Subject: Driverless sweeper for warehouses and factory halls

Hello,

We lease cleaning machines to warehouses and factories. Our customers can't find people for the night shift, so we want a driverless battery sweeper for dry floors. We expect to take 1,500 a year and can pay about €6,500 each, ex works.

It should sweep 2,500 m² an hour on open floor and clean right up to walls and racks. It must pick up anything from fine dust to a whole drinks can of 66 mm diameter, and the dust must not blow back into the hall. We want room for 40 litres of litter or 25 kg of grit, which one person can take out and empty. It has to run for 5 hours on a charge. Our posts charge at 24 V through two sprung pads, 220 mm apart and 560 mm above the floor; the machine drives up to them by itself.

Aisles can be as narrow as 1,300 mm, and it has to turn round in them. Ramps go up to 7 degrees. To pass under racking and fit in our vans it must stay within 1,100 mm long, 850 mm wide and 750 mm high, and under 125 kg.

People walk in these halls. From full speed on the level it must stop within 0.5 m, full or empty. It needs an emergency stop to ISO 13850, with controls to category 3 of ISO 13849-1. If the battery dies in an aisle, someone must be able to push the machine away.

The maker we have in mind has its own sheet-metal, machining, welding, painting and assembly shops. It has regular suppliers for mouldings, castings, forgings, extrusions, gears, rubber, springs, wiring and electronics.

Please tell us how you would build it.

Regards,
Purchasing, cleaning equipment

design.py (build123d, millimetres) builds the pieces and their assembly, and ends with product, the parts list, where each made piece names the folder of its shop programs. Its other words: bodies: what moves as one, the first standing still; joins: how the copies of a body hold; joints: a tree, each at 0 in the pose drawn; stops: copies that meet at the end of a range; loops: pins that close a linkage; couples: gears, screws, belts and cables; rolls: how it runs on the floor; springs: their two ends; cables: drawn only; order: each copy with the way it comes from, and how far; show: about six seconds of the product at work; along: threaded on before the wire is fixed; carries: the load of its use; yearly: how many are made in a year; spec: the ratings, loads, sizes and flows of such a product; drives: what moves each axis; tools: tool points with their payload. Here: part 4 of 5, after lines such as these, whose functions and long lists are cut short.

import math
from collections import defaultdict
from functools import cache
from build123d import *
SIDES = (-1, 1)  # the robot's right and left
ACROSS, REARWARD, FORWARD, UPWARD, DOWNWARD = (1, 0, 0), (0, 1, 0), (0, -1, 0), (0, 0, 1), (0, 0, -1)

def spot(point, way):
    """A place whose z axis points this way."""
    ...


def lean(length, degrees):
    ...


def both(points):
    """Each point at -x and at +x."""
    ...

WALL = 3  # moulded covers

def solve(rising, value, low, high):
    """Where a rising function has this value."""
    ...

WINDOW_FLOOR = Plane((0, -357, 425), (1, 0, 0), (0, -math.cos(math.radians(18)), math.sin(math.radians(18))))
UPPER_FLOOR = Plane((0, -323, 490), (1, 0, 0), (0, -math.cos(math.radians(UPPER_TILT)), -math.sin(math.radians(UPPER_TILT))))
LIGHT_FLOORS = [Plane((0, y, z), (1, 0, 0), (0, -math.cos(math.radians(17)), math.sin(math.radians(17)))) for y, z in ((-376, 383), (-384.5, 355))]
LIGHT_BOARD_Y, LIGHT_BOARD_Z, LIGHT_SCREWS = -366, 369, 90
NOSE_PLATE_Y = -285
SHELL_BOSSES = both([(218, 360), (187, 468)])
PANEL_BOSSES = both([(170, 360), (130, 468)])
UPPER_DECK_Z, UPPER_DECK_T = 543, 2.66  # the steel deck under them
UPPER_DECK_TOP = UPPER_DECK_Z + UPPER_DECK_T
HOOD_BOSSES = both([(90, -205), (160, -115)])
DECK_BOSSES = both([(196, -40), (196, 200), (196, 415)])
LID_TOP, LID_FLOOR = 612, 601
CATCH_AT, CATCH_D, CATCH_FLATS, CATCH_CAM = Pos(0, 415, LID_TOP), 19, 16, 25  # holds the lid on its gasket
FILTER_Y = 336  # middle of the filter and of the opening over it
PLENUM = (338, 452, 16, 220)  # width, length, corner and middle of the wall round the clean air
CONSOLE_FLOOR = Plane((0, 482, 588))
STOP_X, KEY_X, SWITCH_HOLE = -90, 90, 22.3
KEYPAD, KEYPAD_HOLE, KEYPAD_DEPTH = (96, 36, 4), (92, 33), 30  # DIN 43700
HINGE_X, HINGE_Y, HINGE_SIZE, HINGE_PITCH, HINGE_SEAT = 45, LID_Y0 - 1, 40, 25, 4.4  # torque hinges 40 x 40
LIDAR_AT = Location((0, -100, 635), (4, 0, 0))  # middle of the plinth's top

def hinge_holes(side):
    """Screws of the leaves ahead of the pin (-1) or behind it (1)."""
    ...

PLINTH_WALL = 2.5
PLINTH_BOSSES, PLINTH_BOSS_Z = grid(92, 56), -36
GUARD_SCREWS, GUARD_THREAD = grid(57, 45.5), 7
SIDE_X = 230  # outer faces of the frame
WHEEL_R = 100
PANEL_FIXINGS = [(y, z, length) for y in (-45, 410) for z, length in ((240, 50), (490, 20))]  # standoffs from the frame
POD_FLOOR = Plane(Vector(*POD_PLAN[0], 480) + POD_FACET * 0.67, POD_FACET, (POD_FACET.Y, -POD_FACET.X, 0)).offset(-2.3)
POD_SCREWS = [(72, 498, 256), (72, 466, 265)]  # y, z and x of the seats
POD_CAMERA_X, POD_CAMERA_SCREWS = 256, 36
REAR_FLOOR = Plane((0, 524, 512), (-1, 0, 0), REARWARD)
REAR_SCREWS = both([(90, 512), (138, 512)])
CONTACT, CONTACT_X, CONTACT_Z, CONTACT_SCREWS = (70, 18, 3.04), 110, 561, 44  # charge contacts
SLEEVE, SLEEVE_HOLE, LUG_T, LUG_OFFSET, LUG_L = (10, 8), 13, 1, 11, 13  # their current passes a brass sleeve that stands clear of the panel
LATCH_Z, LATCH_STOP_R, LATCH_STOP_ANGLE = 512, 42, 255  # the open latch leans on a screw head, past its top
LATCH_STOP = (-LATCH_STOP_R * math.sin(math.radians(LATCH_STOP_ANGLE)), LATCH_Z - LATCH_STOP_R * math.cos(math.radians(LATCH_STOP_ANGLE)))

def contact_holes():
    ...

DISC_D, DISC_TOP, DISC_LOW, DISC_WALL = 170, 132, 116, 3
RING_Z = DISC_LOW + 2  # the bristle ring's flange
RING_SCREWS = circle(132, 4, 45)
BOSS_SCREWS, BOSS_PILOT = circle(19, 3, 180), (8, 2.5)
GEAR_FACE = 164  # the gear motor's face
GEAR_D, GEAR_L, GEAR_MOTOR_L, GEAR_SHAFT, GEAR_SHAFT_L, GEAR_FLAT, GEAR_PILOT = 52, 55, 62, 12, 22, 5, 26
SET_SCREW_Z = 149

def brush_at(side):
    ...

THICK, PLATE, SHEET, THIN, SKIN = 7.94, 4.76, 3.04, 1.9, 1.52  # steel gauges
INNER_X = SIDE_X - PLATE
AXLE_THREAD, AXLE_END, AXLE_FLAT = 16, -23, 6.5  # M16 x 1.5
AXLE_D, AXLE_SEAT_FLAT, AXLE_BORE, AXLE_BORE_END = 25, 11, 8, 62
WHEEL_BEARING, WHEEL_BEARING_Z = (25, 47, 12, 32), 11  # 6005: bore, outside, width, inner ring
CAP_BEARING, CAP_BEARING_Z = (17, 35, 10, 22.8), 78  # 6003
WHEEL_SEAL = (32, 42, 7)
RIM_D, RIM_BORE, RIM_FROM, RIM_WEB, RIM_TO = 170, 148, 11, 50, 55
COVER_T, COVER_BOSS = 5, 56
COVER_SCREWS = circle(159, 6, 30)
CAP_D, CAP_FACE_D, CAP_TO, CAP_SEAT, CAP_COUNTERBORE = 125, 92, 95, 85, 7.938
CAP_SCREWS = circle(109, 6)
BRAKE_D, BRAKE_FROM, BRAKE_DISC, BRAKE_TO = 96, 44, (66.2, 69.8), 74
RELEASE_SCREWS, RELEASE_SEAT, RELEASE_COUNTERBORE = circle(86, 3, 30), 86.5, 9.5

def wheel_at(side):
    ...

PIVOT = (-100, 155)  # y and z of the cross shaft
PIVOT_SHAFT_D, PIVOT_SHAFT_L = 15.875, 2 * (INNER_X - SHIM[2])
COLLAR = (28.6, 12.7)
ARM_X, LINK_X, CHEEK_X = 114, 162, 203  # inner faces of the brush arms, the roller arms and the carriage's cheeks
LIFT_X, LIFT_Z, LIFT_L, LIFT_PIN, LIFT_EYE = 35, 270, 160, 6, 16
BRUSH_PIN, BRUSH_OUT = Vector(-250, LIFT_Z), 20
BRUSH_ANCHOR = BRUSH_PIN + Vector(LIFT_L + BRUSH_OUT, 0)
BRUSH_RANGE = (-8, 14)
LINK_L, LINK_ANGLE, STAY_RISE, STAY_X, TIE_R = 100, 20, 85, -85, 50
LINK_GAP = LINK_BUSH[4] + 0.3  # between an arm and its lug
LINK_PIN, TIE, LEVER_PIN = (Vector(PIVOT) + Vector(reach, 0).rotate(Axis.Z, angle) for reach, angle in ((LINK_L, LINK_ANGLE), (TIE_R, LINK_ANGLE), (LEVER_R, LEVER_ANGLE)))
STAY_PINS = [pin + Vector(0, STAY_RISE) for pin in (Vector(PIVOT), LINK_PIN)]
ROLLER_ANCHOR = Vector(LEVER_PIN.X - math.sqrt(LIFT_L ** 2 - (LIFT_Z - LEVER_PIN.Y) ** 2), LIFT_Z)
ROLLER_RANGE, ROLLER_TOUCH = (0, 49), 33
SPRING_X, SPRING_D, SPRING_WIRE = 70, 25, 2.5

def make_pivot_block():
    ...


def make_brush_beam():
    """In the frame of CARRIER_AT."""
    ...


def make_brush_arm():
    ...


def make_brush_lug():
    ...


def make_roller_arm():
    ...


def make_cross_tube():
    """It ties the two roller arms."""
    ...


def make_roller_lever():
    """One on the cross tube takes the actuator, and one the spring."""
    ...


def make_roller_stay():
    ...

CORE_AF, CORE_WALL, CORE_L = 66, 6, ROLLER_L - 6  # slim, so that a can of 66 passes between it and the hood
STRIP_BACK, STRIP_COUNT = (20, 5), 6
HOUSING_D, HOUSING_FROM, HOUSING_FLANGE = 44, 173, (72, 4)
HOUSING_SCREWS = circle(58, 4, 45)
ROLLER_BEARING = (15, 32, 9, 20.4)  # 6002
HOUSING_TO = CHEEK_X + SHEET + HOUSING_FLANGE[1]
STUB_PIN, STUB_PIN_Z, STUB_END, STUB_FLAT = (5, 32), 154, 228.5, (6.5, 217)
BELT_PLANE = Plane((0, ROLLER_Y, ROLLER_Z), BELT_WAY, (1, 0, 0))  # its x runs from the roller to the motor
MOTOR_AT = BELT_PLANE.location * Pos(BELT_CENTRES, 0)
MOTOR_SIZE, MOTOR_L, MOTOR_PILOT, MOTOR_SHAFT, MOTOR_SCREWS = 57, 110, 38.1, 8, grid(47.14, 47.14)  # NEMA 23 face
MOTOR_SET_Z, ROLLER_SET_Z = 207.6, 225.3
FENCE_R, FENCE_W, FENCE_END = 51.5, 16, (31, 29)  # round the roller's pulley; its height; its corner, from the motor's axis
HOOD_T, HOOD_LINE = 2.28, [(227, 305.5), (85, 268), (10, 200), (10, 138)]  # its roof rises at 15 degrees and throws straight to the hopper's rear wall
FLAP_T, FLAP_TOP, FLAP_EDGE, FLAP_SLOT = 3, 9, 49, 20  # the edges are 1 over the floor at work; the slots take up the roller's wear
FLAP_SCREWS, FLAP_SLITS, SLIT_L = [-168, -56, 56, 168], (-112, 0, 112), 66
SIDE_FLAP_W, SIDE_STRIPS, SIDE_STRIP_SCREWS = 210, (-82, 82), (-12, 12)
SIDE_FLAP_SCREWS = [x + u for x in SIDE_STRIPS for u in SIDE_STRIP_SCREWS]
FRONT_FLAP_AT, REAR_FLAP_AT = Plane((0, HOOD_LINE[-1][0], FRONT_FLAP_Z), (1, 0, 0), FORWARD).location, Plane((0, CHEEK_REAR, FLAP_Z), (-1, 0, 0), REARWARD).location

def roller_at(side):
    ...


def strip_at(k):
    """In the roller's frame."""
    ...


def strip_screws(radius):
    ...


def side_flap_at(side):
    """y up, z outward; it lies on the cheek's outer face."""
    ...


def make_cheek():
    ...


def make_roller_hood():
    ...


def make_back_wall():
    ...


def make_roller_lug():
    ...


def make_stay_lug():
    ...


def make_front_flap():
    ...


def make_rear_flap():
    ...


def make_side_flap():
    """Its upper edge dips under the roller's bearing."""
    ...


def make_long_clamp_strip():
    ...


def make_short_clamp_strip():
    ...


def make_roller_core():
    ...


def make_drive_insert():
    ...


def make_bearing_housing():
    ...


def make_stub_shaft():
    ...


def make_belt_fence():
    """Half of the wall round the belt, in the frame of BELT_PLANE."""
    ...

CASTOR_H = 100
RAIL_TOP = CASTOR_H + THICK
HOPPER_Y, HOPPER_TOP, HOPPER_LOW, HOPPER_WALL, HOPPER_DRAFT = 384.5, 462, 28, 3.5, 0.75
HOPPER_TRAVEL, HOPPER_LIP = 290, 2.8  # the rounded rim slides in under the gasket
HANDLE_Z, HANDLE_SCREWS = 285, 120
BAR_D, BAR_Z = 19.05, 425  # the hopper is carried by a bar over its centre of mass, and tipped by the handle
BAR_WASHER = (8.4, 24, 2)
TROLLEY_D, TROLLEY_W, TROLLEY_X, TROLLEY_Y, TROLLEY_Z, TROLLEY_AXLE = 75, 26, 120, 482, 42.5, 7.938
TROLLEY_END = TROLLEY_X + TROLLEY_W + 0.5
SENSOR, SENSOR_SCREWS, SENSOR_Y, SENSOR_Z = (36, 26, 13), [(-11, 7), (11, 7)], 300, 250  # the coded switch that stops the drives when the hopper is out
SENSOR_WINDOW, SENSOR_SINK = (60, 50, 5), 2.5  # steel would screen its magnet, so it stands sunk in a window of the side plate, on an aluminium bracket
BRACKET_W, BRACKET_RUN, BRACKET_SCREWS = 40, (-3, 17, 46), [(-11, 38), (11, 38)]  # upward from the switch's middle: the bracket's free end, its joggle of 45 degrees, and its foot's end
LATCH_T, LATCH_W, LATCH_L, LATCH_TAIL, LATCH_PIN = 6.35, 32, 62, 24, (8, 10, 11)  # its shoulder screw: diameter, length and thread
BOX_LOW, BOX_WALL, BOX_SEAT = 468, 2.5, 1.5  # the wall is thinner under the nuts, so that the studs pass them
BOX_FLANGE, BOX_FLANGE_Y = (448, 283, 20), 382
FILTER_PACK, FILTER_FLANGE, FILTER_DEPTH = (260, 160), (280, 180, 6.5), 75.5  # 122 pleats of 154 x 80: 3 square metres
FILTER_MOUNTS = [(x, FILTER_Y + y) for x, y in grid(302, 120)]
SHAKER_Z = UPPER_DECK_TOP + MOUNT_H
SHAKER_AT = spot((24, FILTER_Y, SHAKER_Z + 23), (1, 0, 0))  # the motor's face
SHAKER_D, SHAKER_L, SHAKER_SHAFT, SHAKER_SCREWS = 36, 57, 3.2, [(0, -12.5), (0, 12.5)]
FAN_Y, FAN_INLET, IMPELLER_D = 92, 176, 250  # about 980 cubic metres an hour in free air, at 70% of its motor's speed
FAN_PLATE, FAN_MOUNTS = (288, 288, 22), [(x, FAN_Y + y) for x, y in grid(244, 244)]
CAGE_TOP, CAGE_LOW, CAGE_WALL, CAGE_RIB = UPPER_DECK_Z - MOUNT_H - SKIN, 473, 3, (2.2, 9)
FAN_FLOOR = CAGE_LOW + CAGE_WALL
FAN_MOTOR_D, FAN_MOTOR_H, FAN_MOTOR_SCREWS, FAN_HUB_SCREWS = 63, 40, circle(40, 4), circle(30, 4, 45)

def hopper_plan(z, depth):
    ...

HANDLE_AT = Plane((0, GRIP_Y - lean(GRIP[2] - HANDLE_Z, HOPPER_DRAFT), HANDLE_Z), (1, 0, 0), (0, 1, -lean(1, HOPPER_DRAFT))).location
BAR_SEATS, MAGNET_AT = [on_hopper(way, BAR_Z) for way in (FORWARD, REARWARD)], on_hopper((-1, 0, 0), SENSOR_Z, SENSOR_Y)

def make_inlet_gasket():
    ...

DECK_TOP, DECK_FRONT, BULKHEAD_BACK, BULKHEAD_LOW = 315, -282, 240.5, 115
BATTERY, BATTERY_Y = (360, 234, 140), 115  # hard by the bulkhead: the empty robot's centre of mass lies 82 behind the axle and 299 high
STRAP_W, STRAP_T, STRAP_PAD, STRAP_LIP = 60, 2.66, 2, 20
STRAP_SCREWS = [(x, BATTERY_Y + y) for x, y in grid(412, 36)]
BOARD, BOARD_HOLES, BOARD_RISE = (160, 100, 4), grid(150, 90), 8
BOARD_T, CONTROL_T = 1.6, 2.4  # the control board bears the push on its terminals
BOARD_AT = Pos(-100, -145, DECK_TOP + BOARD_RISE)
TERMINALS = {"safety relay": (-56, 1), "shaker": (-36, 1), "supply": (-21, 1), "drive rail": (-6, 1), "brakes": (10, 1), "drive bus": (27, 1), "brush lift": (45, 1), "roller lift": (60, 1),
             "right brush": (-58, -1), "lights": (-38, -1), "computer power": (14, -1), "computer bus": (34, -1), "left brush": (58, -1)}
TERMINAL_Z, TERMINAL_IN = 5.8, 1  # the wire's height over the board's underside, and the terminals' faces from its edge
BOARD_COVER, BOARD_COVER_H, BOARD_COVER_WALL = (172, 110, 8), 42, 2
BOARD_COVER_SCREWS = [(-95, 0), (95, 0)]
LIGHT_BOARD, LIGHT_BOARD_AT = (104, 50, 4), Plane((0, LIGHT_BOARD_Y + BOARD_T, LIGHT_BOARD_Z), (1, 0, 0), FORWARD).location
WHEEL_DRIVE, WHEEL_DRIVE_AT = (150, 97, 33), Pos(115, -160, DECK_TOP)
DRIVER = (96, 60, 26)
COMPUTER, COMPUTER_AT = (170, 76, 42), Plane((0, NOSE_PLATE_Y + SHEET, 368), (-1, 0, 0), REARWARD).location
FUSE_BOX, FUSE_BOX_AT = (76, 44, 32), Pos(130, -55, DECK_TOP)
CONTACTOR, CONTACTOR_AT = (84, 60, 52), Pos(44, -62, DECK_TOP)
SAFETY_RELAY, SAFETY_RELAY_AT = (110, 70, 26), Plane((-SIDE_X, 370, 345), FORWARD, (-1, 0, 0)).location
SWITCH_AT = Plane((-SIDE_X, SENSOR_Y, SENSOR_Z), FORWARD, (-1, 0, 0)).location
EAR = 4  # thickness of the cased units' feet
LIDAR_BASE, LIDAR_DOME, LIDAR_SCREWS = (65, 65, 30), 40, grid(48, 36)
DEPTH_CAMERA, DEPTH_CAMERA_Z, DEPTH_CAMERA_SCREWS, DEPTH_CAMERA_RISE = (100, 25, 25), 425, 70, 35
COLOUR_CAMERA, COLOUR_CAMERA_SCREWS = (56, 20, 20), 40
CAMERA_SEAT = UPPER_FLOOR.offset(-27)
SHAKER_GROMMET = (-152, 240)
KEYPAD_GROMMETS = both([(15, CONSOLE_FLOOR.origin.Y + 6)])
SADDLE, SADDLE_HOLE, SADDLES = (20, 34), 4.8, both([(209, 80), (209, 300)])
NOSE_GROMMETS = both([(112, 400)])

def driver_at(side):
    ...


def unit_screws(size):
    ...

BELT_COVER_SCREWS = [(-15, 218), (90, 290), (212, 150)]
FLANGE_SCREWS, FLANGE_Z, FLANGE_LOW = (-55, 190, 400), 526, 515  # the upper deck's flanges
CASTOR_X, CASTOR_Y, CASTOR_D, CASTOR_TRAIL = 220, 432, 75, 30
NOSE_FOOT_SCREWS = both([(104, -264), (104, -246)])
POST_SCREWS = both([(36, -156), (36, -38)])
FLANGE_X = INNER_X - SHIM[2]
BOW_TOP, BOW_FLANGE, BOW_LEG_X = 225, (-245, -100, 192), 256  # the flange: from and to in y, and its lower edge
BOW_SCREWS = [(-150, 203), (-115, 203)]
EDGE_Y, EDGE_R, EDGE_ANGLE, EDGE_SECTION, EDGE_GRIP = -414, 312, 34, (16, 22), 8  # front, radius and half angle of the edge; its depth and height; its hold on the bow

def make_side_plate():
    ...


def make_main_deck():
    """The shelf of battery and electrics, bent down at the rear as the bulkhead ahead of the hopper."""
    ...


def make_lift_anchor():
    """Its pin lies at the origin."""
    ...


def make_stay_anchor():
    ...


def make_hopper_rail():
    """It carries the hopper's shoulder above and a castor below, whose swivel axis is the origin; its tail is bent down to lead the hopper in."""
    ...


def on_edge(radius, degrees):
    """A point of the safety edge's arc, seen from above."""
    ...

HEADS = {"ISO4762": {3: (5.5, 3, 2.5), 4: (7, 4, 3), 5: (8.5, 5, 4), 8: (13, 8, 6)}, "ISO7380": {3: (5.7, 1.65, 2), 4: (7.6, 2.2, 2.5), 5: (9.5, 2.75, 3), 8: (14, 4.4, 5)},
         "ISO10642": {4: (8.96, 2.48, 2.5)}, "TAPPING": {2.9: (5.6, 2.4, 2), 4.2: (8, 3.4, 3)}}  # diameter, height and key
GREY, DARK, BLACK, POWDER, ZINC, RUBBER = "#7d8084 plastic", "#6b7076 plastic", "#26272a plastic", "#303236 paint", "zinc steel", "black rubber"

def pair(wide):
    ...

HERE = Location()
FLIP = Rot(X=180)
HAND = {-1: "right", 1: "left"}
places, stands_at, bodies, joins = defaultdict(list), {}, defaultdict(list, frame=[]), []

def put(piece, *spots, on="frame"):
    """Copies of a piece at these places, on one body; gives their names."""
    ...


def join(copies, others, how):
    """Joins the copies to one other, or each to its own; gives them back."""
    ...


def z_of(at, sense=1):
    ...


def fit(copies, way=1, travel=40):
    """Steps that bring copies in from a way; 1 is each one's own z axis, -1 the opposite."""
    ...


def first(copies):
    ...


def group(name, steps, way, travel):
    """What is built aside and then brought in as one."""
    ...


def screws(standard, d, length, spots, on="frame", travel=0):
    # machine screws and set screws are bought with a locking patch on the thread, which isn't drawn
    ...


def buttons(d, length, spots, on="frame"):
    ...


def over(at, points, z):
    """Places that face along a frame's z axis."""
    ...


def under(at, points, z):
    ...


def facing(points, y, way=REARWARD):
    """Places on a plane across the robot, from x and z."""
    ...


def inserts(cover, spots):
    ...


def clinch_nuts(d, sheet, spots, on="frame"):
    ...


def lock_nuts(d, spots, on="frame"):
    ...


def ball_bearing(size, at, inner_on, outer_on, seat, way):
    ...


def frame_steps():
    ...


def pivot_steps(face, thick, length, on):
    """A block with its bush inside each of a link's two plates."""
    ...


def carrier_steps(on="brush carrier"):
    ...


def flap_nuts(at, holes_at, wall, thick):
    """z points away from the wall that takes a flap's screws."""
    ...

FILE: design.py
def flap_steps(name, strip, at, holes_at, strips_at=(0,), on="roller carriage"):
    """A rubber flap under its clamp strips."""
    steps = fit(put(name, at, on=on), 1, 12) + fit(put(strip, *(at * Pos(x, 0, FLAP_T) for x in strips_at), on=on), 1, 12)
    return steps + buttons(4, 10, over(at, [(x, 0) for x in holes_at], FLAP_T + THIN), on)


def carriage_steps(on="roller carriage"):
    hood = put("Roller hood", HERE, on=on)
    cheeks = join(put("Cheek", Pos(-CHEEK_X - SHEET, 0), Pos(CHEEK_X, 0), on=on), hood, "weld")
    wall = put("Back wall", HERE, on=on)
    join(cheeks, wall, "weld")
    lug_x = LINK_X + THICK + LINK_GAP
    lugs = put("Roller lug", Pos(-lug_x - THICK, 0), Pos(lug_x, 0), on=on) + put("Stay lug", Pos(STAY_X + LINK_GAP, 0), on=on)
    steps = first(hood) + fit(cheeks[:1], (-1, 0, 0)) + fit(cheeks[1:], (1, 0, 0)) + fit(wall, REARWARD) + fit(join(lugs, hood, "weld"), FORWARD)
    fence = BELT_PLANE.location * Pos(Z=CHEEK_X + SHEET + FENCE_W / 2)
    steps += fit(join(put("Belt fence", fence, fence * FLIP, on=on), cheeks[1:], "weld"), (1, 0, 0))
    steps += flap_nuts(FRONT_FLAP_AT, FLAP_SCREWS, hood, HOOD_T) + flap_nuts(REAR_FLAP_AT, FLAP_SCREWS, wall, HOOD_T) + flap_steps("Rear flap", "Long clamp strip", REAR_FLAP_AT, FLAP_SCREWS)
    for s, cheek in zip(SIDES, cheeks):
        steps += flap_nuts(side_flap_at(s), SIDE_FLAP_SCREWS, [cheek], SHEET) + flap_steps("Side flap", "Short clamp strip", side_flap_at(s), SIDE_FLAP_SCREWS, SIDE_STRIPS)
    roller = first(put("Roller core", roller_at(1), on="roller")) + fit(put("Drive insert", *map(roller_at, SIDES), on="roller"), 1, 60)
    for at in (roller_at(1) * strip_at(k) for k in range(STRIP_COUNT)):
        roller += fit(put("Bristle strip", at, on="roller"), z_of(at * Rot(Y=90)), 20)
    roller += buttons(4, 10, [roller_at(1) * at for at in strip_screws(CORE_AF / 2 + STRIP_BACK[1])], "roller")
    steps += group("roller", roller, DOWNWARD, 220)
    for s in SIDES:
        at = roller_at(s)
        housing, stub = put("Bearing housing", at, on=on), put("Stub shaft", at, on="roller")
        unit = first(housing) + ball_bearing(6002, at * Pos(Z=HOUSING_FROM), "roller", on, housing, -1) + ball_bearing(6002, at * Pos(Z=HOUSING_TO - ROLLER_BEARING[2]), "roller", on, housing, 1)
        unit += fit(stub, -1, 70) + fit(join(put("Circlip 15", at * Pos(Z=HOUSING_TO + 0.1), on="roller"), stub, "snap"))
        unit += fit(join(put("Drive pin", at * spot((-STUB_PIN[1] / 2, 0, STUB_PIN_Z), (1, 0, 0)), on="roller"), stub, "press"))
        steps += group(f"{HAND[s]} roller bearing", unit, (s, 0, 0), 80) + screws("ISO10642", 4, 8, over(at, HOUSING_SCREWS, HOUSING_TO), on)
    motor = first(put("Roller motor", MOTOR_AT, on=on) + put("Roller motor shaft", MOTOR_AT, on="roller rotor")) + fit(put("Motor pulley", MOTOR_AT, on="roller rotor"))
    motor += fit(put("Set screw M4x5", MOTOR_AT * spot((0, MOTOR_SHAFT / 2 - 0.5 + 5, MOTOR_SET_Z), REARWARD), on="roller rotor"), 1, 7)
    steps += group("roller motor", motor, (-1, 0, 0), 30) + buttons(4, 10, over(MOTOR_AT, MOTOR_SCREWS, CHEEK_X + SHEET), on)
    steps += fit(put("Roller pulley", roller_at(1), on="roller")) + fit(put("Set screw M4x8", roller_at(1) * spot((0, STUB_FLAT[0] + 8, ROLLER_SET_Z), REARWARD), on="roller"), 1, 10)
    return steps + [{"put": put("Roller belt", BELT_PLANE.location, on=on), "in_place": "wound"}]  # the endless belt is slipped over the pulleys with the motor slack in its slots


def link_bushes(link, spots, on):
    return fit(join(put("Link bush", *spots, on=on), link, "press"), -1, 12)


def link_screws(spots, on):
    """Shoulder screws through the bushes at these places, into the lugs behind them."""
    return fit(put("Shoulder screw", *(at * Pos(Z=-LINK_GAP) for at in spots), on=on), 1, 24)


def shims(spots, way):
    return fit(put("Slotted shim", *(Plane(point, way, normal).location for point, normal in spots)), way, 20)


def actuator_at(x, anchor, pin):
    """z runs from the anchor to the link's pin, and x upward."""
    way = Vector(0, pin.X - anchor.X, pin.Y - anchor.Y).normalized()
    return Plane((x, anchor.X, anchor.Y), Vector(UPWARD) - way * way.Z, way).location


# name, link, x, anchor, pin, and range of each lift
LIFTS = (("brush", "brush carrier", -LIFT_X, BRUSH_ANCHOR, BRUSH_PIN, BRUSH_RANGE), ("roller", "roller arms", LIFT_X, ROLLER_ANCHOR, LEVER_PIN, ROLLER_RANGE))
LINK_EYES = [spot((s * (LINK_X + THICK), LINK_PIN.X, LINK_PIN.Y), (-s, 0, 0)) for s in SIDES]
STAY_EYES = [spot((STAY_X, pin.X, pin.Y), (-1, 0, 0)) for pin in STAY_PINS]


def arm_steps(on="roller arms"):
    tube = put("Cross tube", Location((0, TIE.X, TIE.Y), (0, 90, 0)), on=on)
    levers = join(put("Roller lever", Pos(LIFT_X, 0), Pos(SPRING_X, 0), on=on), tube, "weld")
    arms = join(put("Roller arm", Pos(-LINK_X - THICK, 0), Pos(LINK_X, 0), on=on), tube, "weld")
    steps = first(tube) + fit(levers, (1, 0, 0), LINK_X) + fit(arms[:1], (-1, 0, 0)) + fit(arms[1:], (1, 0, 0))
    return steps + link_bushes(arms, LINK_EYES, on) + pivot_steps(LINK_X, THICK, 16, on)


def lift_steps():
    """Carriage, roller arms and brush carrier on their cross shaft, with the stay, the two actuators and the spring."""
    def on_shaft(x):
        return [Location((s * x, *PIVOT), (0, s * 90, 0)) for s in SIDES]
    stay, collars = put("Roller stay", Pos(STAY_X - THICK, 0), on="roller stay"), on_shaft(LINK_X + THICK + 0.1)
    unit = carriage_steps() + group("roller arms", arm_steps(), FORWARD, 60) + link_screws(LINK_EYES, "roller carriage")
    unit += group("stay", first(stay) + link_bushes(stay, STAY_EYES, "roller stay"), FORWARD, 60) + link_screws(STAY_EYES[1:], "roller carriage")
    unit += group("brush carrier", carrier_steps(), FORWARD, 120) + fit(put("Short spacer", *on_shaft(ARM_X + PLATE + 0.3)), FORWARD, 70)
    unit += fit(put("Pivot shaft", Location((0, *PIVOT), (0, 90, 0))), 1, PIVOT_SHAFT_L) + fit(put("Shaft collar", *collars), 1, 60)
    unit += fit(put("Set screw M5x8", *(at * spot((0, -PIVOT_SHAFT_D / 2 - 8, COLLAR[1] / 2), FORWARD) for at in collars)), 1, 10)
    anchored = link_screws(STAY_EYES[:1], "frame")
    for name, _, x, anchor, eye, _ in LIFTS:
        at, side, out = actuator_at(x, anchor, eye), math.copysign(1, x), (eye - anchor).length - LIFT_L
        unit += fit(put("Actuator case", at, on=f"{name} actuator") + put("Actuator rod", at * Pos(Z=out), on=f"{name} rod"), UPWARD, 100)
        for point, on, steps in ((anchor, f"{name} actuator", anchored), (eye, f"{name} rod", unit)):
            head = spot((x - side * LIFT_EYE / 2, point.X, point.Y), (-side, 0, 0))
            pin, clip = put("Clevis pin", head, on=on), head * Pos(Z=-LIFT_EYE - 1.025)
            steps += fit(pin, 1, 22) + fit(join(put("E-clip", clip, on=on), pin, "snap"), Plane(clip).x_dir, 12)
    anchored += fit(put("Balance spring", actuator_at(SPRING_X, ROLLER_ANCHOR, LEVER_PIN) * Rot(Z=90)), ACROSS, 40)  # it is stretched and hooked in
    ends = shims([((s * PIVOT_SHAFT_L / 2, *PIVOT), (s, 0, 0)) for s in SIDES], DOWNWARD) + buttons(8, 16, [spot((s * SIDE_X, *PIVOT), (s, 0, 0)) for s in SIDES])
    cover = fit(put("Belt cover", Pos(SIDE_X, 0)), (1, 0, 0)) + buttons(4, 6, [spot((SIDE_X + THIN, y, z), (1, 0, 0)) for y, z in BELT_COVER_SCREWS])
    return group("sweeping unit", unit, DOWNWARD, 320) + ends + anchored + cover


def bumper_steps():
    bow = put("Bumper bow", HERE)
    steps = group("bumper", first(bow) + fit(join(put("Safety edge", HERE), bow, "glue"), FORWARD), FORWARD, 200)
    return steps + buttons(5, 8, [spot((s * (SIDE_X + SHEET), y, z), (s, 0, 0)) for y, z in BOW_SCREWS for s in SIDES])


def wheel_steps(s):
    at, on = wheel_at(s), f"{HAND[s]} wheel"
    axle, rim, cover, hub = put("Axle", at), put("Wheel rim", at, on=on), put("Wheel cover", at, on=on), put("Hub cap", at, on=on)
    rotor = first(rim) + fit(join(put("Tyre", at, on=on), rim, "overmould"), 1, 80)
    rotor += fit(join(put("Magnet ring", at, on=on), rim, "glue"), -1)
    inner = first(cover) + fit(join(put("Encoder ring", at, on=on), cover, "glue")) + ball_bearing(6005, at * Pos(Z=WHEEL_BEARING_Z), "frame", on, cover, 1)
    inner += fit(join(put("Wheel seal", at * Pos(Z=WHEEL_BEARING_Z - WHEEL_SEAL[2] - 0.5), on=on), cover, "press"), -1)
    outer = first(hub) + ball_bearing(6003, at * Pos(Z=CAP_BEARING_Z), "frame", on, hub, -1)
    # stator and brake are bonded on with retaining compound; their cores go through the axle before the plug's housing is fitted
    motor = first(axle) + fit(join(put("Wheel stator", at), axle, "glue"), 1, 80) + fit(join(put("Brake body", at), axle, "glue") + put("Brake disc", at, on=on), 1, 60)
    motor += fit(join(put("Circlip 25", at * Pos(Z=BRAKE_TO + 0.1)), axle, "snap"))
    motor += group(f"{on} rotor", rotor, z_of(at), 90) + group(f"{on} cover", inner, z_of(at, -1), 50) + buttons(4, 12, under(at, COVER_SCREWS, RIM_FROM - COVER_T), on)
    motor += group(f"{on} cap", outer, z_of(at), 40) + screws("ISO4762", 4, 12, over(at, CAP_SCREWS, CAP_SEAT), on)
    motor += screws("ISO4762", 5, 20, over(at, RELEASE_SCREWS, RELEASE_SEAT), on) + fit(put("Axle collar", at), -1)
    return group(on, motor, z_of(at), 40) + [{"put": put("Axle nut", at * Pos(Z=-PLATE) * FLIP), "path": [[s * (AXLE_END + PLATE - 0.2), 0, 0], [0, -20, 0]]}]


def brush_steps(s):
    at, on = brush_at(s), f"{HAND[s]} brush"
    unit = first(put("Drive boss", at, on=on)) + fit(put("Brush disc", at, on=on), -1) + buttons(4, 10, under(at, BOSS_SCREWS, DISC_TOP - DISC_WALL), on)
    unit += fit(put("Bristle ring", at, on=on), -1) + screws("TAPPING", 4.2, 13, under(at, RING_SCREWS, RING_Z - 3), on)
    return group(on, unit, z_of(at, -1), 30) + fit(put("Set screw M5x8", at * spot((GEAR_FLAT + 8, 0, SET_SCREW_Z), (1, 0, 0)), on=on), 1, 12)


def unit_steps(name, size, at):
    return fit(put(name, at)) + buttons(4, 8, over(at, unit_screws(size), EAR))


def electrics_steps():
    strap = put("Battery strap", HERE)
    steps = fit(put("Battery", Pos(0, BATTERY_Y, DECK_TOP)), 1, 240)
    steps += group("strap", first(strap) + fit(join(put("Battery pad", Pos(0, BATTERY_Y, DECK_TOP + BATTERY[2] + STRAP_PAD) * FLIP), strap, "glue")), UPWARD, 240)
    steps += buttons(5, 8, over(HERE, STRAP_SCREWS, DECK_TOP + STRAP_T))
    for name, size, at in (("Wheel drive", WHEEL_DRIVE, WHEEL_DRIVE_AT), ("Fuse box", FUSE_BOX, FUSE_BOX_AT), ("Contactor", CONTACTOR, CONTACTOR_AT), ("Safety relay", SAFETY_RELAY, SAFETY_RELAY_AT)):
        steps += unit_steps(name, size, at)
    bracket, sunk = put("Switch bracket", SWITCH_AT), SWITCH_AT * Pos(Z=-SENSOR_SINK)
    switch = first(bracket) + clinch_nuts(4, bracket, over(sunk, SENSOR_SCREWS, SENSOR[2] + SKIN)) + fit(put("Hopper switch", sunk), -1) + buttons(4, 20, under(sunk, SENSOR_SCREWS, 0))
    steps += group("hopper switch", switch, (-1, 0, 0), 40) + buttons(4, 6, over(SWITCH_AT, BRACKET_SCREWS, SKIN))
    steps += fit(put(f"Standoff M3x{BOARD_RISE}", *over(BOARD_AT, BOARD_HOLES, -BOARD_RISE)), 1, 8) + fit(put("Control board", BOARD_AT)) + buttons(3, 6, over(BOARD_AT, BOARD_HOLES, CONTROL_T))
    steps += fit(put("Board cover", BOARD_AT * Pos(Z=-BOARD_RISE)), 1, 60) + buttons(4, 6, over(BOARD_AT, BOARD_COVER_SCREWS, BOARD_COVER_WALL - BOARD_RISE))
    return steps + [step for s in SIDES for step in unit_steps("Motor driver", DRIVER, driver_at(s))]


def nose_steps():
    plate, shell, panel = put("Nose plate", HERE), put("Nose shell", HERE), put("Front panel", HERE)
    back, camera_y = NOSE_PLATE_Y + SHEET, NOSE_PLATE_Y - DEPTH_CAMERA_RISE
    camera_at, feet = Plane((0, camera_y, DEPTH_CAMERA_Z), (1, 0, 0), FORWARD).location, both([(DEPTH_CAMERA_SCREWS / 2, DEPTH_CAMERA_Z)])
    lights = [floor.location for floor in LIGHT_FLOORS]
    face = first(panel) + inserts(panel, facing(PANEL_BOSSES, NOSE_PLATE_Y)) + fit(put("Light board", LIGHT_BOARD_AT), -1) + screws("TAPPING", 2.9, 9.5, under(LIGHT_BOARD_AT, pair(LIGHT_SCREWS), 0))
    for name, spots in (("Camera window", [WINDOW_FLOOR.location]), ("Upper window", [UPPER_FLOOR.location]), ("Light seal", lights), ("Light lens", lights)):
        face += fit(join(put(name, *spots), panel, "glue"), FORWARD)
    steps = first(plate) + fit(join(put("Nose grommet", *facing(NOSE_GROMMETS, NOSE_PLATE_Y)), plate, "snap"))
    steps += group("depth camera", first(put("Depth camera", camera_at)) + fit(put(f"Standoff M3x{DEPTH_CAMERA_RISE}", *facing(feet, camera_y)), 1, 8), FORWARD, 40) + buttons(3, 8, facing(feet, back))
    steps += fit(put("Colour camera", CAMERA_SEAT.location)) + buttons(3, 8, under(CAMERA_SEAT.location, pair(COLOUR_CAMERA_SCREWS), -SHEET)) + unit_steps("Computer", COMPUTER, COMPUTER_AT)
    steps += group("nose shell", first(shell) + inserts(shell, facing(SHELL_BOSSES, NOSE_PLATE_Y)), FORWARD, 220) + group("front panel", face, FORWARD, 150) + buttons(5, 10, facing(SHELL_BOSSES + PANEL_BOSSES, back))
    return group("nose", steps, FORWARD, 200) + buttons(5, 8, over(HERE, NOSE_FOOT_SCREWS, DECK_TOP + SHEET))


def hinge_steps(side, floor, length, on):
    """Screws and nuts of the leaves on one side of the pin."""
    return screws("ISO10642", 4, length, over(HERE, hinge_holes(side), LID_TOP + 5), on) + lock_nuts(4, under(HERE, hinge_holes(side), floor), on)


def deck_steps():
    deck, lid = put("Top deck", HERE), put("Filter lid", HERE, on="lid")
    hinges = [Pos(s * HINGE_X, HINGE_Y, LID_TOP) for s in SIDES]
    flap_unit = first(lid) + fit(join(put("Lid gasket", Pos(0, FILTER_Y, LID_TOP - WALL) * FLIP, on="lid"), lid, "glue"))
    for at in hinges:
        flap_unit += fit(put("Hinge fixed leaf", at) + put("Hinge moving leaf", at, on="lid"))
    steps = first(deck) + inserts(deck, under(HERE, DECK_BOSSES, UPPER_DECK_TOP))
    steps += group("lid", flap_unit + hinge_steps(1, LID_TOP - WALL, 14, "lid"), UPWARD, 40) + hinge_steps(-1, LID_TOP - HINGE_SEAT, 16, "frame")
    steps += fit(put("Catch barrel", CATCH_AT, on="lid") + put("Catch plug", CATCH_AT, on="lid catch")) + fit(put("Catch nut", CATCH_AT, on="lid"), -1) + fit(put("Catch cam", CATCH_AT, on="lid catch"), -1)
    for name, head, x, on in (("Stop", "Stop button", STOP_X, "stop button"), ("Key", "Switch key", KEY_X, "key")):
        at = CONSOLE_FLOOR.location * Pos(x, 0)
        steps += fit(put(f"{name} body", at) + put(head, at, on=on)) + fit(put(f"{name} nut", at), -1) + fit(put(f"{name} contacts", at), -1)
    return steps + fit(join(put("Keypad", CONSOLE_FLOOR.location), deck, "snap"))


def fan_steps():
    at = Pos(0, FAN_Y, FAN_FLOOR)
    steps = first(put("Fan cage", HERE)) + fit(put("Fan stator", at) + put("Fan rotor", at, on="fan"), 1, 80) + buttons(4, 8, under(at, FAN_MOTOR_SCREWS, -CAGE_WALL))
    impeller = put("Impeller", at, on="fan")
    wheel = first(impeller) + fit(join(put("Impeller shroud", at, on="fan"), impeller, "weld"))
    return steps + group("impeller", wheel, UPWARD, 70) + buttons(4, 8, over(at, FAN_HUB_SCREWS, FAN_MOTOR_H + CAGE_WALL), "fan") + fit(put("Fan plate", HERE))


def top_steps():
    deck, hood, box = put("Upper deck", HERE), put("Hood", HERE), put("Filter box", HERE)
    seat = PLINTH_BOSS_Z - HOOD_T
    flanges = [spot((s * (FLANGE_X - UPPER_DECK_T), y, FLANGE_Z), (-s, 0, 0)) for y in FLANGE_SCREWS for s in SIDES]
    inside = REAR_FLOOR.origin.Y - WALL - UPPER_DECK_T
    steps = first(deck) + fit(join(put("Weld nut", *facing([(0, LATCH_Z)], inside, FORWARD)), deck, "weld"), 1, 12)  # projection-welded before the deck is plated
    steps += clinch_nuts(5, deck, flanges + facing([*REAR_SCREWS, LATCH_STOP], inside, FORWARD) + under(HERE, POST_SCREWS, UPPER_DECK_Z))
    steps += fit(join(put("Plenum grommet", *over(HERE, [SHAKER_GROMMET, *KEYPAD_GROMMETS], UPPER_DECK_Z)), deck, "snap")) + fit(join(put("Wire saddle", *over(HERE, SADDLES, UPPER_DECK_Z)), deck, "snap"), -1, 12)
    steps += fit(join(put("Plenum gasket", Pos(0, PLENUM[3], UPPER_DECK_TOP)) + put("Filter gasket", Pos(0, FILTER_Y, UPPER_DECK_TOP)) + put("Fan gasket", Pos(0, FAN_Y, UPPER_DECK_Z) * FLIP), deck, "glue"))
    steps += fit(put("Lidar post", HERE)) + buttons(5, 8, over(HERE, POST_SCREWS, UPPER_DECK_TOP + HOOD_T))
    steps += fit(put("Lidar base", LIDAR_AT) + put("Lidar dome", LIDAR_AT)) + buttons(3, 6, under(LIDAR_AT, LIDAR_SCREWS, seat))
    steps += fit(put("Rubber mount", *over(HERE, FILTER_MOUNTS, UPPER_DECK_TOP), *under(HERE, FAN_MOUNTS, UPPER_DECK_Z)), 1, 12) + fit(put("Flange nut", *over(HERE, FAN_MOUNTS, UPPER_DECK_TOP)), 1, 12)
    steps += fit(put("Filter", Pos(0, FILTER_Y, SHAKER_Z - FILTER_FLANGE[2])), 1, 90)
    shaft = put("Shaker shaft", SHAKER_AT, on="shaker")
    shaker = first(put("Shaker frame", HERE)) + fit(put("Shaker motor", SHAKER_AT) + shaft, -1, 20) + buttons(3, 6, over(SHAKER_AT, SHAKER_SCREWS, THIN))
    steps += group("shaker", shaker + fit(join(put("Shaker weight", SHAKER_AT, on="shaker"), shaft, "press"), 1, 10), UPWARD, 40)
    steps += fit(put("Knurled nut", *over(HERE, FILTER_MOUNTS, SHAKER_Z + THIN)), 1, 12)  # the nuts of all mounts run free, so that the rubber isn't twisted; these by hand
    steps += group("top deck", deck_steps(), UPWARD, 140)
    steps += group("hood", first(hood) + inserts(hood, under(HERE, HOOD_BOSSES, UPPER_DECK_TOP)) + fit(join(put("Right strip", HERE) + put("Left strip", HERE), hood, "glue"), UPWARD), UPWARD, 100)
    steps += buttons(5, 10, under(HERE, DECK_BOSSES + HOOD_BOSSES, UPPER_DECK_Z))
    plinth = first(put("Lidar plinth", LIDAR_AT)) + fit(put("Lidar guard", LIDAR_AT)) + buttons(3, 6, under(LIDAR_AT, GUARD_SCREWS, -PLINTH_WALL))
    steps += group("plinth", plinth, z_of(LIDAR_AT), 80) + screws("TAPPING", 4.2, 13, under(LIDAR_AT, PLINTH_BOSSES, seat))
    steps += group("fan", fan_steps(), DOWNWARD, 40) + fit(put("Flange nut", *under(HERE, FAN_MOUNTS, CAGE_TOP - CAGE_WALL)), 1, 60)
    steps += group("filter box", first(box) + fit(join(put("Hopper gasket", Pos(0, BOX_FLANGE_Y, BOX_LOW) * FLIP), box, "glue")), DOWNWARD, 90)
    steps += fit(put("Flange nut", *under(HERE, FILTER_MOUNTS, UPPER_DECK_Z - BOX_SEAT)), 1, 12)
    steps = group("top", steps, UPWARD, 120) + shims([((s * FLANGE_X, y, FLANGE_Z), (s, 0, 0)) for y in FLANGE_SCREWS for s in SIDES], UPWARD)
    return steps + buttons(5, 12, [spot((s * SIDE_X, y, FLANGE_Z), (s, 0, 0)) for y in FLANGE_SCREWS for s in SIDES])


def side_steps(s):
    out, hand, eye = (s, 0, 0), HAND[s].capitalize(), POD_FLOOR.origin
    pod = put(f"{hand} pod", HERE)
    window = Plane((s * eye.X, eye.Y, eye.Z), (s * POD_FLOOR.x_dir.X, POD_FLOOR.x_dir.Y, 0), (s * POD_FLOOR.z_dir.X, POD_FLOOR.z_dir.Y, 0))
    camera_at = Plane((s * POD_CAMERA_X, eye.Y, eye.Z), UPWARD, out).location
    eye_steps = first(pod) + fit(join(put("Pod window", window.location), pod, "glue"), out) + fit(put("Side camera", camera_at), -1) + screws("TAPPING", 2.9, 9.5, under(camera_at, pair(POD_CAMERA_SCREWS), -BOARD_T))
    panel = first(put(f"{hand} panel", HERE)) + group(f"{HAND[s]} pod", eye_steps, out, 60) + screws("TAPPING", 4.2, 13, [spot((s * (x - WALL), y, z), (-s, 0, 0)) for y, z, x in POD_SCREWS])
    steps = fit([put(f"Standoff M5x{length}", spot((s * SIDE_X, y, z), out))[0] for y, z, length in PANEL_FIXINGS], 1, 10)
    return steps + group(f"{HAND[s]} side", panel, out, 120) + buttons(5, 10, [spot((s * (SIDE_X + length + WALL), y, z), out) for y, z, length in PANEL_FIXINGS])


def trolley_at(side, x):
    return spot((side * x, TROLLEY_Y, TROLLEY_Z), (side, 0, 0))


def hopper_steps(on="hopper"):
    steps = first(put("Hopper", HERE, on=on)) + fit(put("Hopper handle", HANDLE_AT, on=on)) + fit(put("Handle plate", HANDLE_AT * Pos(Z=-HOPPER_WALL) * FLIP, on=on))
    steps += buttons(5, 14, under(HANDLE_AT, pair(HANDLE_SCREWS), -HOPPER_WALL - THIN), on)
    steps += fit(put("Hopper magnet", MAGNET_AT * Pos(Z=-HOPPER_WALL - SENSOR[2]), on=on), -1) + buttons(4, 12, over(MAGNET_AT, SENSOR_SCREWS, 0), on)
    steps += fit(put("Carrying bar", spot((0, HOPPER_Y, BAR_Z), REARWARD), on=on), UPWARD, 60)
    seats = [spot((0, HOPPER_Y + s * hopper_plan(BAR_Z + BAR_WASHER[1] / 2, 0)[1] / 2, BAR_Z), (0, s, 0)) for s in SIDES]
    steps += fit(put("Wide washer", *seats, on=on)) + buttons(8, 16, [at * Pos(Z=BAR_WASHER[2]) for at in seats], on)
    axle = put("Hopper axle", trolley_at(1, 0), on=on)
    steps += fit(axle, 1, 2 * TROLLEY_END)
    for s in SIDES:
        steps += fit(put("Hopper wheel", trolley_at(s, TROLLEY_X + TROLLEY_W / 2), on=f"{HAND[s]} hopper wheel")) + fit(join(put("Axle cap", trolley_at(s, TROLLEY_END), on=on), axle, "press"))
    return steps


def rear_steps():
    y = REAR_FLOOR.origin.Y
    panel = first(put("Rear panel", HERE)) + fit(put("Charge contact", *(Plane((s * CONTACT_X, y, CONTACT_Z), (-1, 0, 0), REARWARD).location for s in SIDES)))
    panel += buttons(5, 14, facing(contact_holes(), y + CONTACT[2])) + lock_nuts(5, facing(contact_holes(), y - WALL, FORWARD))
    studs = [Plane((s * CONTACT_X, y, CONTACT_Z), (s, 0, 0), FORWARD).location for s in SIDES]
    panel += buttons(5, 20, [at * Pos(Z=-CONTACT[2]) * FLIP for at in studs]) + fit(put("Terminal sleeve", *studs), 1, 20)
    panel += fit(put("Cable lug", *(at * Pos(Z=SLEEVE[1]) for at in studs)), 1, 12) + lock_nuts(5, [at * Pos(Z=SLEEVE[1] + LUG_T) for at in studs])
    latch = Plane((0, y, LATCH_Z), (-1, 0, 0), REARWARD).location
    steps = group("rear panel", panel, REARWARD, 60) + buttons(5, 8, facing(REAR_SCREWS, y)) + screws("ISO4762", 5, 8, facing([LATCH_STOP], y)) + group("hopper", hopper_steps(), REARWARD, HOPPER_TRAVEL)
    return steps + fit(put("Hopper latch", latch, on="latch")) + fit(put("Shim ring", latch * Pos(Z=LATCH_T + 0.1))) + fit(put("Shoulder screw", latch * Pos(Z=-WALL)), 1, 24)


def each_side(steps):
    return [step for s in SIDES for step in steps(s)]


order = frame_steps() + lift_steps() + each_side(wheel_steps) + flap_steps("Front flap", "Long clamp strip", FRONT_FLAP_AT, FLAP_SCREWS) + each_side(brush_steps)
order += bumper_steps() + electrics_steps() + nose_steps() + top_steps() + rear_steps() + each_side(side_steps)

# ---------------------------------------------------------------- axes


def hinge(name, on, moves, at, axis, **more):
    return {"name": name, "type": "hinge", "on": on, "moves": moves, "at": list(at), "axis": list(axis), **more}


def spin(name, on, at):
    """An endless hinge about a frame's z axis; the body has the joint's name."""
    return hinge(name, on, name, at.position, z_of(at))


def drive(joint, fixed, moving, rated, peak, speed, **more):
    return {"joint": joint, "by": [fixed, moving], "rated": rated, "peak": peak, "speed": speed, **more}


def lift_swing(anchor, pin, out):
    """How far a link and its actuator have turned about x when the rod has run out so far."""
    pivot, start = Vector(PIVOT), pin - anchor

    def reach(degrees):
        return pivot + (pin - pivot).rotate(Axis.Z, degrees) - anchor
    sense = math.copysign(1, -start.X)
    turn = solve(lambda degrees: sense * reach(degrees).length, sense * (start.length + out), -50, 20)
    return turn, math.degrees(math.atan2(start.cross(reach(turn)).Z, start.dot(reach(turn))))


RPM = 6  # degrees a second for one turn a minute
LATCH_SHORT = math.degrees(math.asin((LATCH_W + HEADS["ISO4762"][5][0]) / 2 / LATCH_STOP_R))  # its edge meets the stop so much earlier than its middle would
LATCH_RANGE = [round(LATCH_STOP_ANGLE + LATCH_SHORT - 360, 1), round(LATCH_STOP_ANGLE - LATCH_SHORT, 1)]
joints, loops, drives = [], [], []

for k, s in enumerate(SIDES, 1):
    hand, swivel = HAND[s], (s * CASTOR_X, CASTOR_Y, CASTOR_H)
    joints += [hinge(f"{hand} wheel", "frame", f"{hand} wheel", wheel_at(s).position, ACROSS), spin(f"{hand} brush", "brush carrier", brush_at(s) * Pos(Z=GEAR_FACE)),
               hinge(f"{hand} castor swivel", "frame", f"{hand} castor fork", swivel, UPWARD),
               hinge(f"{hand} castor roll", f"{hand} castor fork", f"{hand} castor wheel", (swivel[0], CASTOR_Y + CASTOR_TRAIL, CASTOR_D / 2), ACROSS),
               hinge(f"{hand} hopper wheel", "hopper", f"{hand} hopper wheel", trolley_at(s, TROLLEY_X + TROLLEY_W / 2).position, ACROSS)]
    drives += [drive(f"{hand} wheel", f"Wheel stator-{k}", f"Magnet ring-{k}", 10, 23, 115 * RPM, brake=True), drive(f"{hand} brush", f"Brush gear motor-{k}", f"Brush motor shaft-{k}", 2.7, 6, 100 * RPM)]
swings = {}
for k, (name, link, x, anchor, eye, stroke) in enumerate(LIFTS, 1):
    swings[name], tilt = ([round(min(turns), 2) + 0, round(max(turns), 2) + 0] for turns in zip(*(lift_swing(anchor, eye, out) for out in range(stroke[0], stroke[1] + 1))))
    joints += [hinge(f"{name} pivot", "frame", link, (0, *PIVOT), ACROSS, range=swings[name]),
               hinge(f"{name} actuator", "frame", f"{name} actuator", (x, anchor.X, anchor.Y), ACROSS, range=tilt),
               {"name": f"{name} lift", "type": "slide", "on": f"{name} actuator", "moves": f"{name} rod", "at": [x, eye.X, eye.Y], "axis": list(z_of(actuator_at(x, anchor, eye))), "range": list(stroke)}]
    loops.append({"between": [f"{name} rod", link], "at": [x, eye.X, eye.Y], "axis": list(ACROSS)})  # the link's weight keeps the pin at the end of its slot
    drives.append(drive(f"{name} lift", f"Actuator case-{k}", f"Actuator rod-{k}", 500, 750, 10, brake=True))
joints += [hinge("roller level", "roller arms", "roller carriage", (0, LINK_PIN.X, LINK_PIN.Y), ACROSS, range=[0, -swings["roller"][0]]),
           hinge("roller stay", "frame", "roller stay", STAY_EYES[0].position, ACROSS, range=swings["roller"])]
loops.append({"between": ["roller stay", "roller carriage"], "at": list(STAY_EYES[1].position), "axis": list(ACROSS)})
joints += [spin("roller", "roller carriage", roller_at(1)), spin("roller rotor", "roller carriage", MOTOR_AT * Pos(Z=CHEEK_X)), spin("fan", "frame", Pos(0, FAN_Y, FAN_FLOOR)), spin("shaker", "frame", SHAKER_AT),
           hinge("lid", "frame", "lid", (0, HINGE_Y, LID_TOP + 5.5), ACROSS, range=[0, 170], holds_by=["Hinge fixed leaf-1", "Hinge moving leaf-1"], after={"lid catch": 90}),
           hinge("lid catch", "lid", "lid catch", CATCH_AT.position, UPWARD, range=[0, 90], holds_by=["Catch barrel-1", "Catch plug-1"]),
           hinge("latch", "frame", "latch", (0, REAR_FLOOR.origin.Y, LATCH_Z), REARWARD, range=LATCH_RANGE, holds_by="hand"),  # it hangs shut, and leans on its stop when open
           {"name": "hopper", "type": "slide", "on": "frame", "moves": "hopper", "at": [0, HOPPER_Y, RAIL_TOP], "axis": list(REARWARD), "range": [0, HOPPER_TRAVEL], "comes_out": True, "after": {"latch": LATCH_RANGE[1]}},
           {"name": "stop button", "type": "slide", "on": "frame", "moves": "stop button", "at": list(CONSOLE_FLOOR.origin + Vector(STOP_X, 0)), "axis": list(DOWNWARD), "range": [0, 5], "holds_by": ["Stop body-1", "Stop button-1"]},
           hinge("key", "frame", "key", CONSOLE_FLOOR.origin + Vector(KEY_X, 0), UPWARD, range=[0, 90], holds_by=["Key body-1", "Switch key-1"])]
drives += [drive("roller rotor", "Roller motor-1", "Roller motor shaft-1", 0.57, 1.5, 3000 * RPM), drive("fan", "Fan stator-1", "Fan rotor-1", 0.6, 1.5, 3000 * RPM),
           drive("shaker", "Shaker motor-1", "Shaker shaft-1", 0.03, 0.12, 3000 * RPM)]

# ---------------------------------------------------------------- cables


def cable(d, *corners, finish=RUBBER):
    """A cable through these corners, bent at each with a radius of 3.2 d; a fourth entry names the body that carries the corner."""
    points, carriers = [Vector(p[:3]) for p in corners], [p[3] if len(p) > 3 else "frame" for p in corners]
    ways = [(b - a).normalized() for a, b in zip(points, points[1:])]
    through = [(carriers[0], points[0], ways[0])]
    for point, on, before, after in zip(points[1:], carriers[1:], ways, ways[1:]):
        leg = lean(3.2 * d, before.get_angle(after) / 2)
        through += [(on, point - before * leg, before), (on, point + after * leg, after)]
    through.append((carriers[-1], points[-1], ways[-1]))
    through = [entry for k, entry in enumerate(through) if k == 0 or (entry[1] - through[k - 1][1]).length > 1]
    return {"d": d, "finish": finish, "through": [[on, [round(v, 2) for v in point], [round(v, 3) for v in way]] for on, point, way in through]}


def from_board(d, terminal, out, *corners):
    """A cable that leaves a terminal of the control board and makes its first turn so far from it."""
    x, edge = TERMINALS[terminal]
    start = (BOARD_AT * Pos(x, edge * (BOARD[1] / 2 - TERMINAL_IN), TERMINAL_Z)).position
    return cable(d, tuple(start), (start.X, start.Y + edge * out, start.Z), *corners)


def brush_socket(side):
    return (*(brush_at(side) * Pos(0, GEAR_D / 2 + 3, GEAR_FACE + GEAR_L + GEAR_MOTOR_L - 4)).position, "brush carrier")


def wheel_lead(s, *corners):
    """From the stator through the axle's slot and bore."""
    return cable(7, (s * 291, AXLE_SEAT_FLAT, WHEEL_R), (s * 282, 0, WHEEL_R), (s * 184.5, 0, WHEEL_R), (s * 186, -58, WHEEL_R), *corners)


RED, ORANGE = "red rubber", "orange rubber"
DRIVER_X, MOTOR_Y, MOTOR_Z = INNER_X - DRIVER[2], MOTOR_AT.position.Y, MOTOR_AT.position.Z
SOCKET_Y, SOCKET_Z, COMPUTER_TOP = BATTERY_Y - BATTERY[1] / 2 - 10, DECK_TOP + 105, COMPUTER_AT.position.Z + COMPUTER[1] / 2
WHEEL_DRIVE_TOP, CONTACTOR_TOP, FUSE_BOX_TOP = (DECK_TOP + size[2] for size in (WHEEL_DRIVE, CONTACTOR, FUSE_BOX))
SWITCH_Y, SWITCH_LOW = CONSOLE_FLOOR.origin.Y, CONSOLE_FLOOR.origin.Z - 47
EYE, COMPUTER_BACK = POD_FLOOR.origin, COMPUTER_AT.position.Y + COMPUTER[2]
LUG_X, LUG_Y = CONTACT_X + LUG_OFFSET, REAR_FLOOR.origin.Y - SLEEVE[1] - LUG_L
RELAY_X, (RELAY_LOW, RELAY_TOP) = -SIDE_X - SAFETY_RELAY[2] / 2, (SAFETY_RELAY_AT.position.Z + s * SAFETY_RELAY[1] / 2 for s in SIDES)
KEYPAD_Y, KEYPAD_LOW = KEYPAD_GROMMETS[0][1], CONSOLE_FLOOR.origin.Z - KEYPAD_DEPTH


def to_relay(y, z):
    """The last corners of a cable that leaves the frame ahead of the battery and runs back to the safety relay."""
    return (-150, -14, z), (RELAY_X, -14, z), (RELAY_X, y, z), (RELAY_X, y, RELAY_TOP)


def on_actuator(k, *points):
    name, _, x, anchor, eye, _ = LIFTS[k]
    return [(*(actuator_at(x, anchor, eye) * Pos(p)).position, f"{name} actuator") for p in points]


cables = [
    # single cores in loops, so that each plug is drawn upward: 10 mm2 from the battery to fuse box and contactor, 6 mm2 to the wheel drive
    *(cable(7, (x, SOCKET_Y, SOCKET_Z), (x, -66, SOCKET_Z), (x, -66, FUSE_BOX_TOP), finish=colour) for x, colour in ((127, RED), (143, RUBBER))),
    *(cable(7, (112, y, FUSE_BOX_TOP), (112, y, 395), (66, y, 395), (66, y, CONTACTOR_TOP), finish=colour) for y, colour in ((-43, RED), (-59, RUBBER))),
    *(cable(6, (x, -82, CONTACTOR_TOP), (x, -82, 392), (x + 6, -128, 392), (x + 6, -128, WHEEL_DRIVE_TOP), finish=colour) for x, colour in ((52, RED), (66, RUBBER))),
    cable(8, (22, -82, CONTACTOR_TOP), (22, -82, 408), (-DRIVER_X, -92, 408), finish=ORANGE),  # 2 x 1.5 mm2 to the fan's driver
    cable(8, (37, -82, CONTACTOR_TOP), (37, -82, 416), (DRIVER_X, -96, 416), finish=ORANGE),  # and to the roller's
    from_board(8, "drive rail", 36, (-106, -60, 396), (37, -60, 396), (37, -60, CONTACTOR_TOP)),
    *(cable(6, (s * LUG_X, LUG_Y, CONTACT_Z), (s * LUG_X, 483, CONTACT_Z), (s * LUG_X, 483, 521), (s * 205, 483, 521), (s * 205, -70, 521), (70 + 8 * s, -70, 521), (70 + 8 * s, -70, SOCKET_Z), (70 + 8 * s, SOCKET_Y, SOCKET_Z),
            finish=RED if s > 0 else RUBBER) for s in SIDES),  # charge contacts, 6 mm2
    cable(6, (KEY_X, SWITCH_Y - 5, SWITCH_LOW), (KEY_X, SWITCH_Y - 5, 511), (212, SWITCH_Y - 5, 511), (212, 10, 511), (150, -42, 511), (150, -42, FUSE_BOX_TOP)),
    from_board(6, "supply", 84, (125, -12, 328), (125, -33, 328)),
    cable(5, (STOP_X, SWITCH_Y - 5, SWITCH_LOW), (STOP_X, SWITCH_Y - 5, 511), (RELAY_X, SWITCH_Y - 5, 511), (RELAY_X, SWITCH_Y - 5, 430), (RELAY_X, 386, 430), (RELAY_X, 386, RELAY_TOP)),  # both channels
    cable(4, (-15, KEYPAD_Y, KEYPAD_LOW), (-15, KEYPAD_Y, 502), (RELAY_X, KEYPAD_Y, 502), (RELAY_X, KEYPAD_Y, 415), (RELAY_X, 402, 415), (RELAY_X, 402, RELAY_TOP)),  # reset and brake release
    cable(4, (15, KEYPAD_Y, KEYPAD_LOW), (15, KEYPAD_Y, 512), (-30, KEYPAD_Y + 8, 512), (-214, KEYPAD_Y + 8, 519), (-214, -60, 519), (-150, -150, 495), (-28, -258, 495), (-28, -258, COMPUTER_TOP)),
    cable(4, (-SIDE_X - 7, SENSOR_Y + SENSOR[0] / 2, SENSOR_Z), (RELAY_X, 345, SENSOR_Z), (RELAY_X, 345, RELAY_LOW)),
    cable(4, (*on_edge(EDGE_R - 10, -EDGE_ANGLE), BOW_TOP + 5), (-200, -326, BOW_TOP + 5), (-238, -298, BOW_TOP + 5), (-252, -200, 280), (-252, 372, 280), (-248, 372, RELAY_LOW)),
    from_board(5, "safety relay", 41, (-156, -55, 400), (-156, -14, 400), *to_relay(336, 400)[1:]),
    cable(5, (22, -44, CONTACTOR_TOP), (22, -44, 412), *to_relay(352, 412)),  # coil and mirror contact
    cable(5, (92, -122, WHEEL_DRIVE_TOP), (92, -122, 430), (-20, -60, 430), *to_relay(368, 430)),  # safe torque off, and the brakes' second cut
    from_board(4, "shaker", 34, (-136, -62, 498), (-166, -62, 498), (-166, 200, 498), (*SHAKER_GROMMET, 498), (*SHAKER_GROMMET, SHAKER_AT.position.Z), (-70, FILTER_Y, SHAKER_AT.position.Z), tuple((SHAKER_AT * Pos(Z=-SHAKER_L)).position)),
    from_board(4, "brakes", 24, (-90, -72, 386), (88, -196, 386), (88, -196, WHEEL_DRIVE_TOP)),
    from_board(5, "drive bus", 26, (-73, -70, 374), (68, -190, 374), (68, -190, WHEEL_DRIVE_TOP)),
    cable(5, (170, -130, WHEEL_DRIVE_TOP), (170, -130, 380), (DRIVER_X, -130, 380)),  # the bus goes on to the roller's driver
    cable(5, (DRIVER_X, -140, 420), (-DRIVER_X, -140, 420)),  # and to the fan's
    from_board(4, "brush lift", 24, (-22, -27, 328), (-22, -27, 252), (-LIFT_X, -50, 238), *on_actuator(0, (-32, 0, 0), (-32, 0, 17))),
    from_board(4, "roller lift", 20, (-14, -30, 328), (-14, -30, 285), (0, -60, 270), (0, -180, 245), *on_actuator(1, (-32, -35, 30), (-32, -17, 30))),
    from_board(5, "right brush", 28, (-158, -222, 375), (-166, -266, 375), brush_socket(-1)),
    from_board(5, "left brush", 28, (150, -222, 328), (150, -222, 375), (166, -266, 375), brush_socket(1)),
    from_board(5, "computer power", 26, (-86, -220, 396), (-66, COMPUTER_BACK, 396)),
    from_board(5, "computer bus", 26, (-66, -220, 390), (-44, COMPUTER_BACK, 390)),
    from_board(4, "lights", 30, (-138, -224, 400), (-112, -255, 400), (-112, -320, 400), (-30, -335, LIGHT_BOARD_Z), (-30, LIGHT_BOARD_Y + BOARD_T, LIGHT_BOARD_Z)),
    wheel_lead(1, (186, -58, 341), (170, -111.5, 339)),
    wheel_lead(-1, (-186, -58, 441), (-186, -122, 441), (110, -122, 441), (110, -122, WHEEL_DRIVE_TOP)),
    cable(7, (CHEEK_X - MOTOR_L, MOTOR_Y, MOTOR_Z, "roller carriage"), (60, MOTOR_Y, MOTOR_Z, "roller carriage"), (56, -36, 300, "roller carriage"), (194, -51, 262), (194, -51, 396), (210, -83, 396)),
    cable(6, (0, FAN_Y - 10, 467), (0, -60, 467), (-54, -104, 467), (-210, -104, 467), (-210, -104, 430)),  # fan
    cable(6, tuple((LIDAR_AT * Pos(Z=PLINTH_BOSS_Z)).position), (0, -95, 560), (25, -100, 458), (25, -258, 458), (25, -258, COMPUTER_TOP)),
    cable(4, (DEPTH_CAMERA[0] / 2, -332, DEPTH_CAMERA_Z), (75, -332, DEPTH_CAMERA_Z), (112, -320, 400), (112, -258, 400), (74, -258, 400)),
    cable(4, tuple(CAMERA_SEAT.origin), tuple(CAMERA_SEAT.offset(-22).origin), (0, -258, CAMERA_SEAT.offset(-22).origin.Z), (0, -258, COMPUTER_TOP)),
    *(cable(4, (s * (POD_CAMERA_X - 6), EYE.Y, EYE.Z), (s * 185, EYE.Y, EYE.Z), (s * 185, -200, EYE.Z), (s * 55, -258, EYE.Z), (s * 55, -258, COMPUTER_TOP)) for s in SIDES),
]

if __name__ == "__main__":
    assembly = Compound(children=[
        *[at * make_main_deck() for at in places["Main deck"]],  # Main deck
        *[at * make_side_plate() for at in places["Side plate"]],  # Side plate
        *[at * make_lift_anchor() for at in places["Lift anchor"]],  # Lift anchor
        *[at * make_stay_anchor() for at in places["Stay anchor"]],  # Stay anchor
        *[at * make_hopper_rail() for at in places["Hopper rail"]],  # Hopper rail
        *[at * make_inlet_gasket() for at in places["Inlet gasket"]],  # Inlet gasket
        *[at * make_roller_hood() for at in places["Roller hood"]],  # Roller hood
        *[at * make_cheek() for at in places["Cheek"]],  # Cheek
        *[at * make_back_wall() for at in places["Back wall"]],  # Back wall
        *[at * make_roller_lug() for at in places["Roller lug"]],  # Roller lug
        *[at * make_stay_lug() for at in places["Stay lug"]],  # Stay lug
        *[at * make_roller_arm() for at in places["Roller arm"]],  # Roller arm
        *[at * make_cross_tube() for at in places["Cross tube"]],  # Cross tube
        *[at * make_roller_lever() for at in places["Roller lever"]],  # Roller lever
        *[at * make_roller_stay() for at in places["Roller stay"]],  # Roller stay
        *[at * make_belt_fence() for at in places["Belt fence"]],  # Belt fence
        *[at * make_pivot_block() for at in places["Pivot block"]],  # Pivot block
        *[at * make_front_flap() for at in places["Front flap"]],  # Front flap
        *[at * make_long_clamp_strip() for at in places["Long clamp strip"]],  # Long clamp strip
        *[at * make_rear_flap() for at in places["Rear flap"]],  # Rear flap
        *[at * make_side_flap() for at in places["Side flap"]],  # Side flap
        *[at * make_short_clamp_strip() for at in places["Short clamp strip"]],  # Short clamp strip
        *[at * make_roller_core() for at in places["Roller core"]],  # Roller core
        *[at * make_drive_insert() for at in places["Drive insert"]],  # Drive insert
        *[at * make_bearing_housing() for at in places["Bearing housing"]],  # Bearing housing
        *[at * make_stub_shaft() for at in places["Stub shaft"]],  # Stub shaft
        *[at * make_brush_beam() for at in places["Brush beam"]],  # Brush beam
        *[at * make_brush_arm() for at in places["Brush arm"]],  # Brush arm
        *[at * make_brush_lug() for at in places["Brush lug"]],  # Brush lug
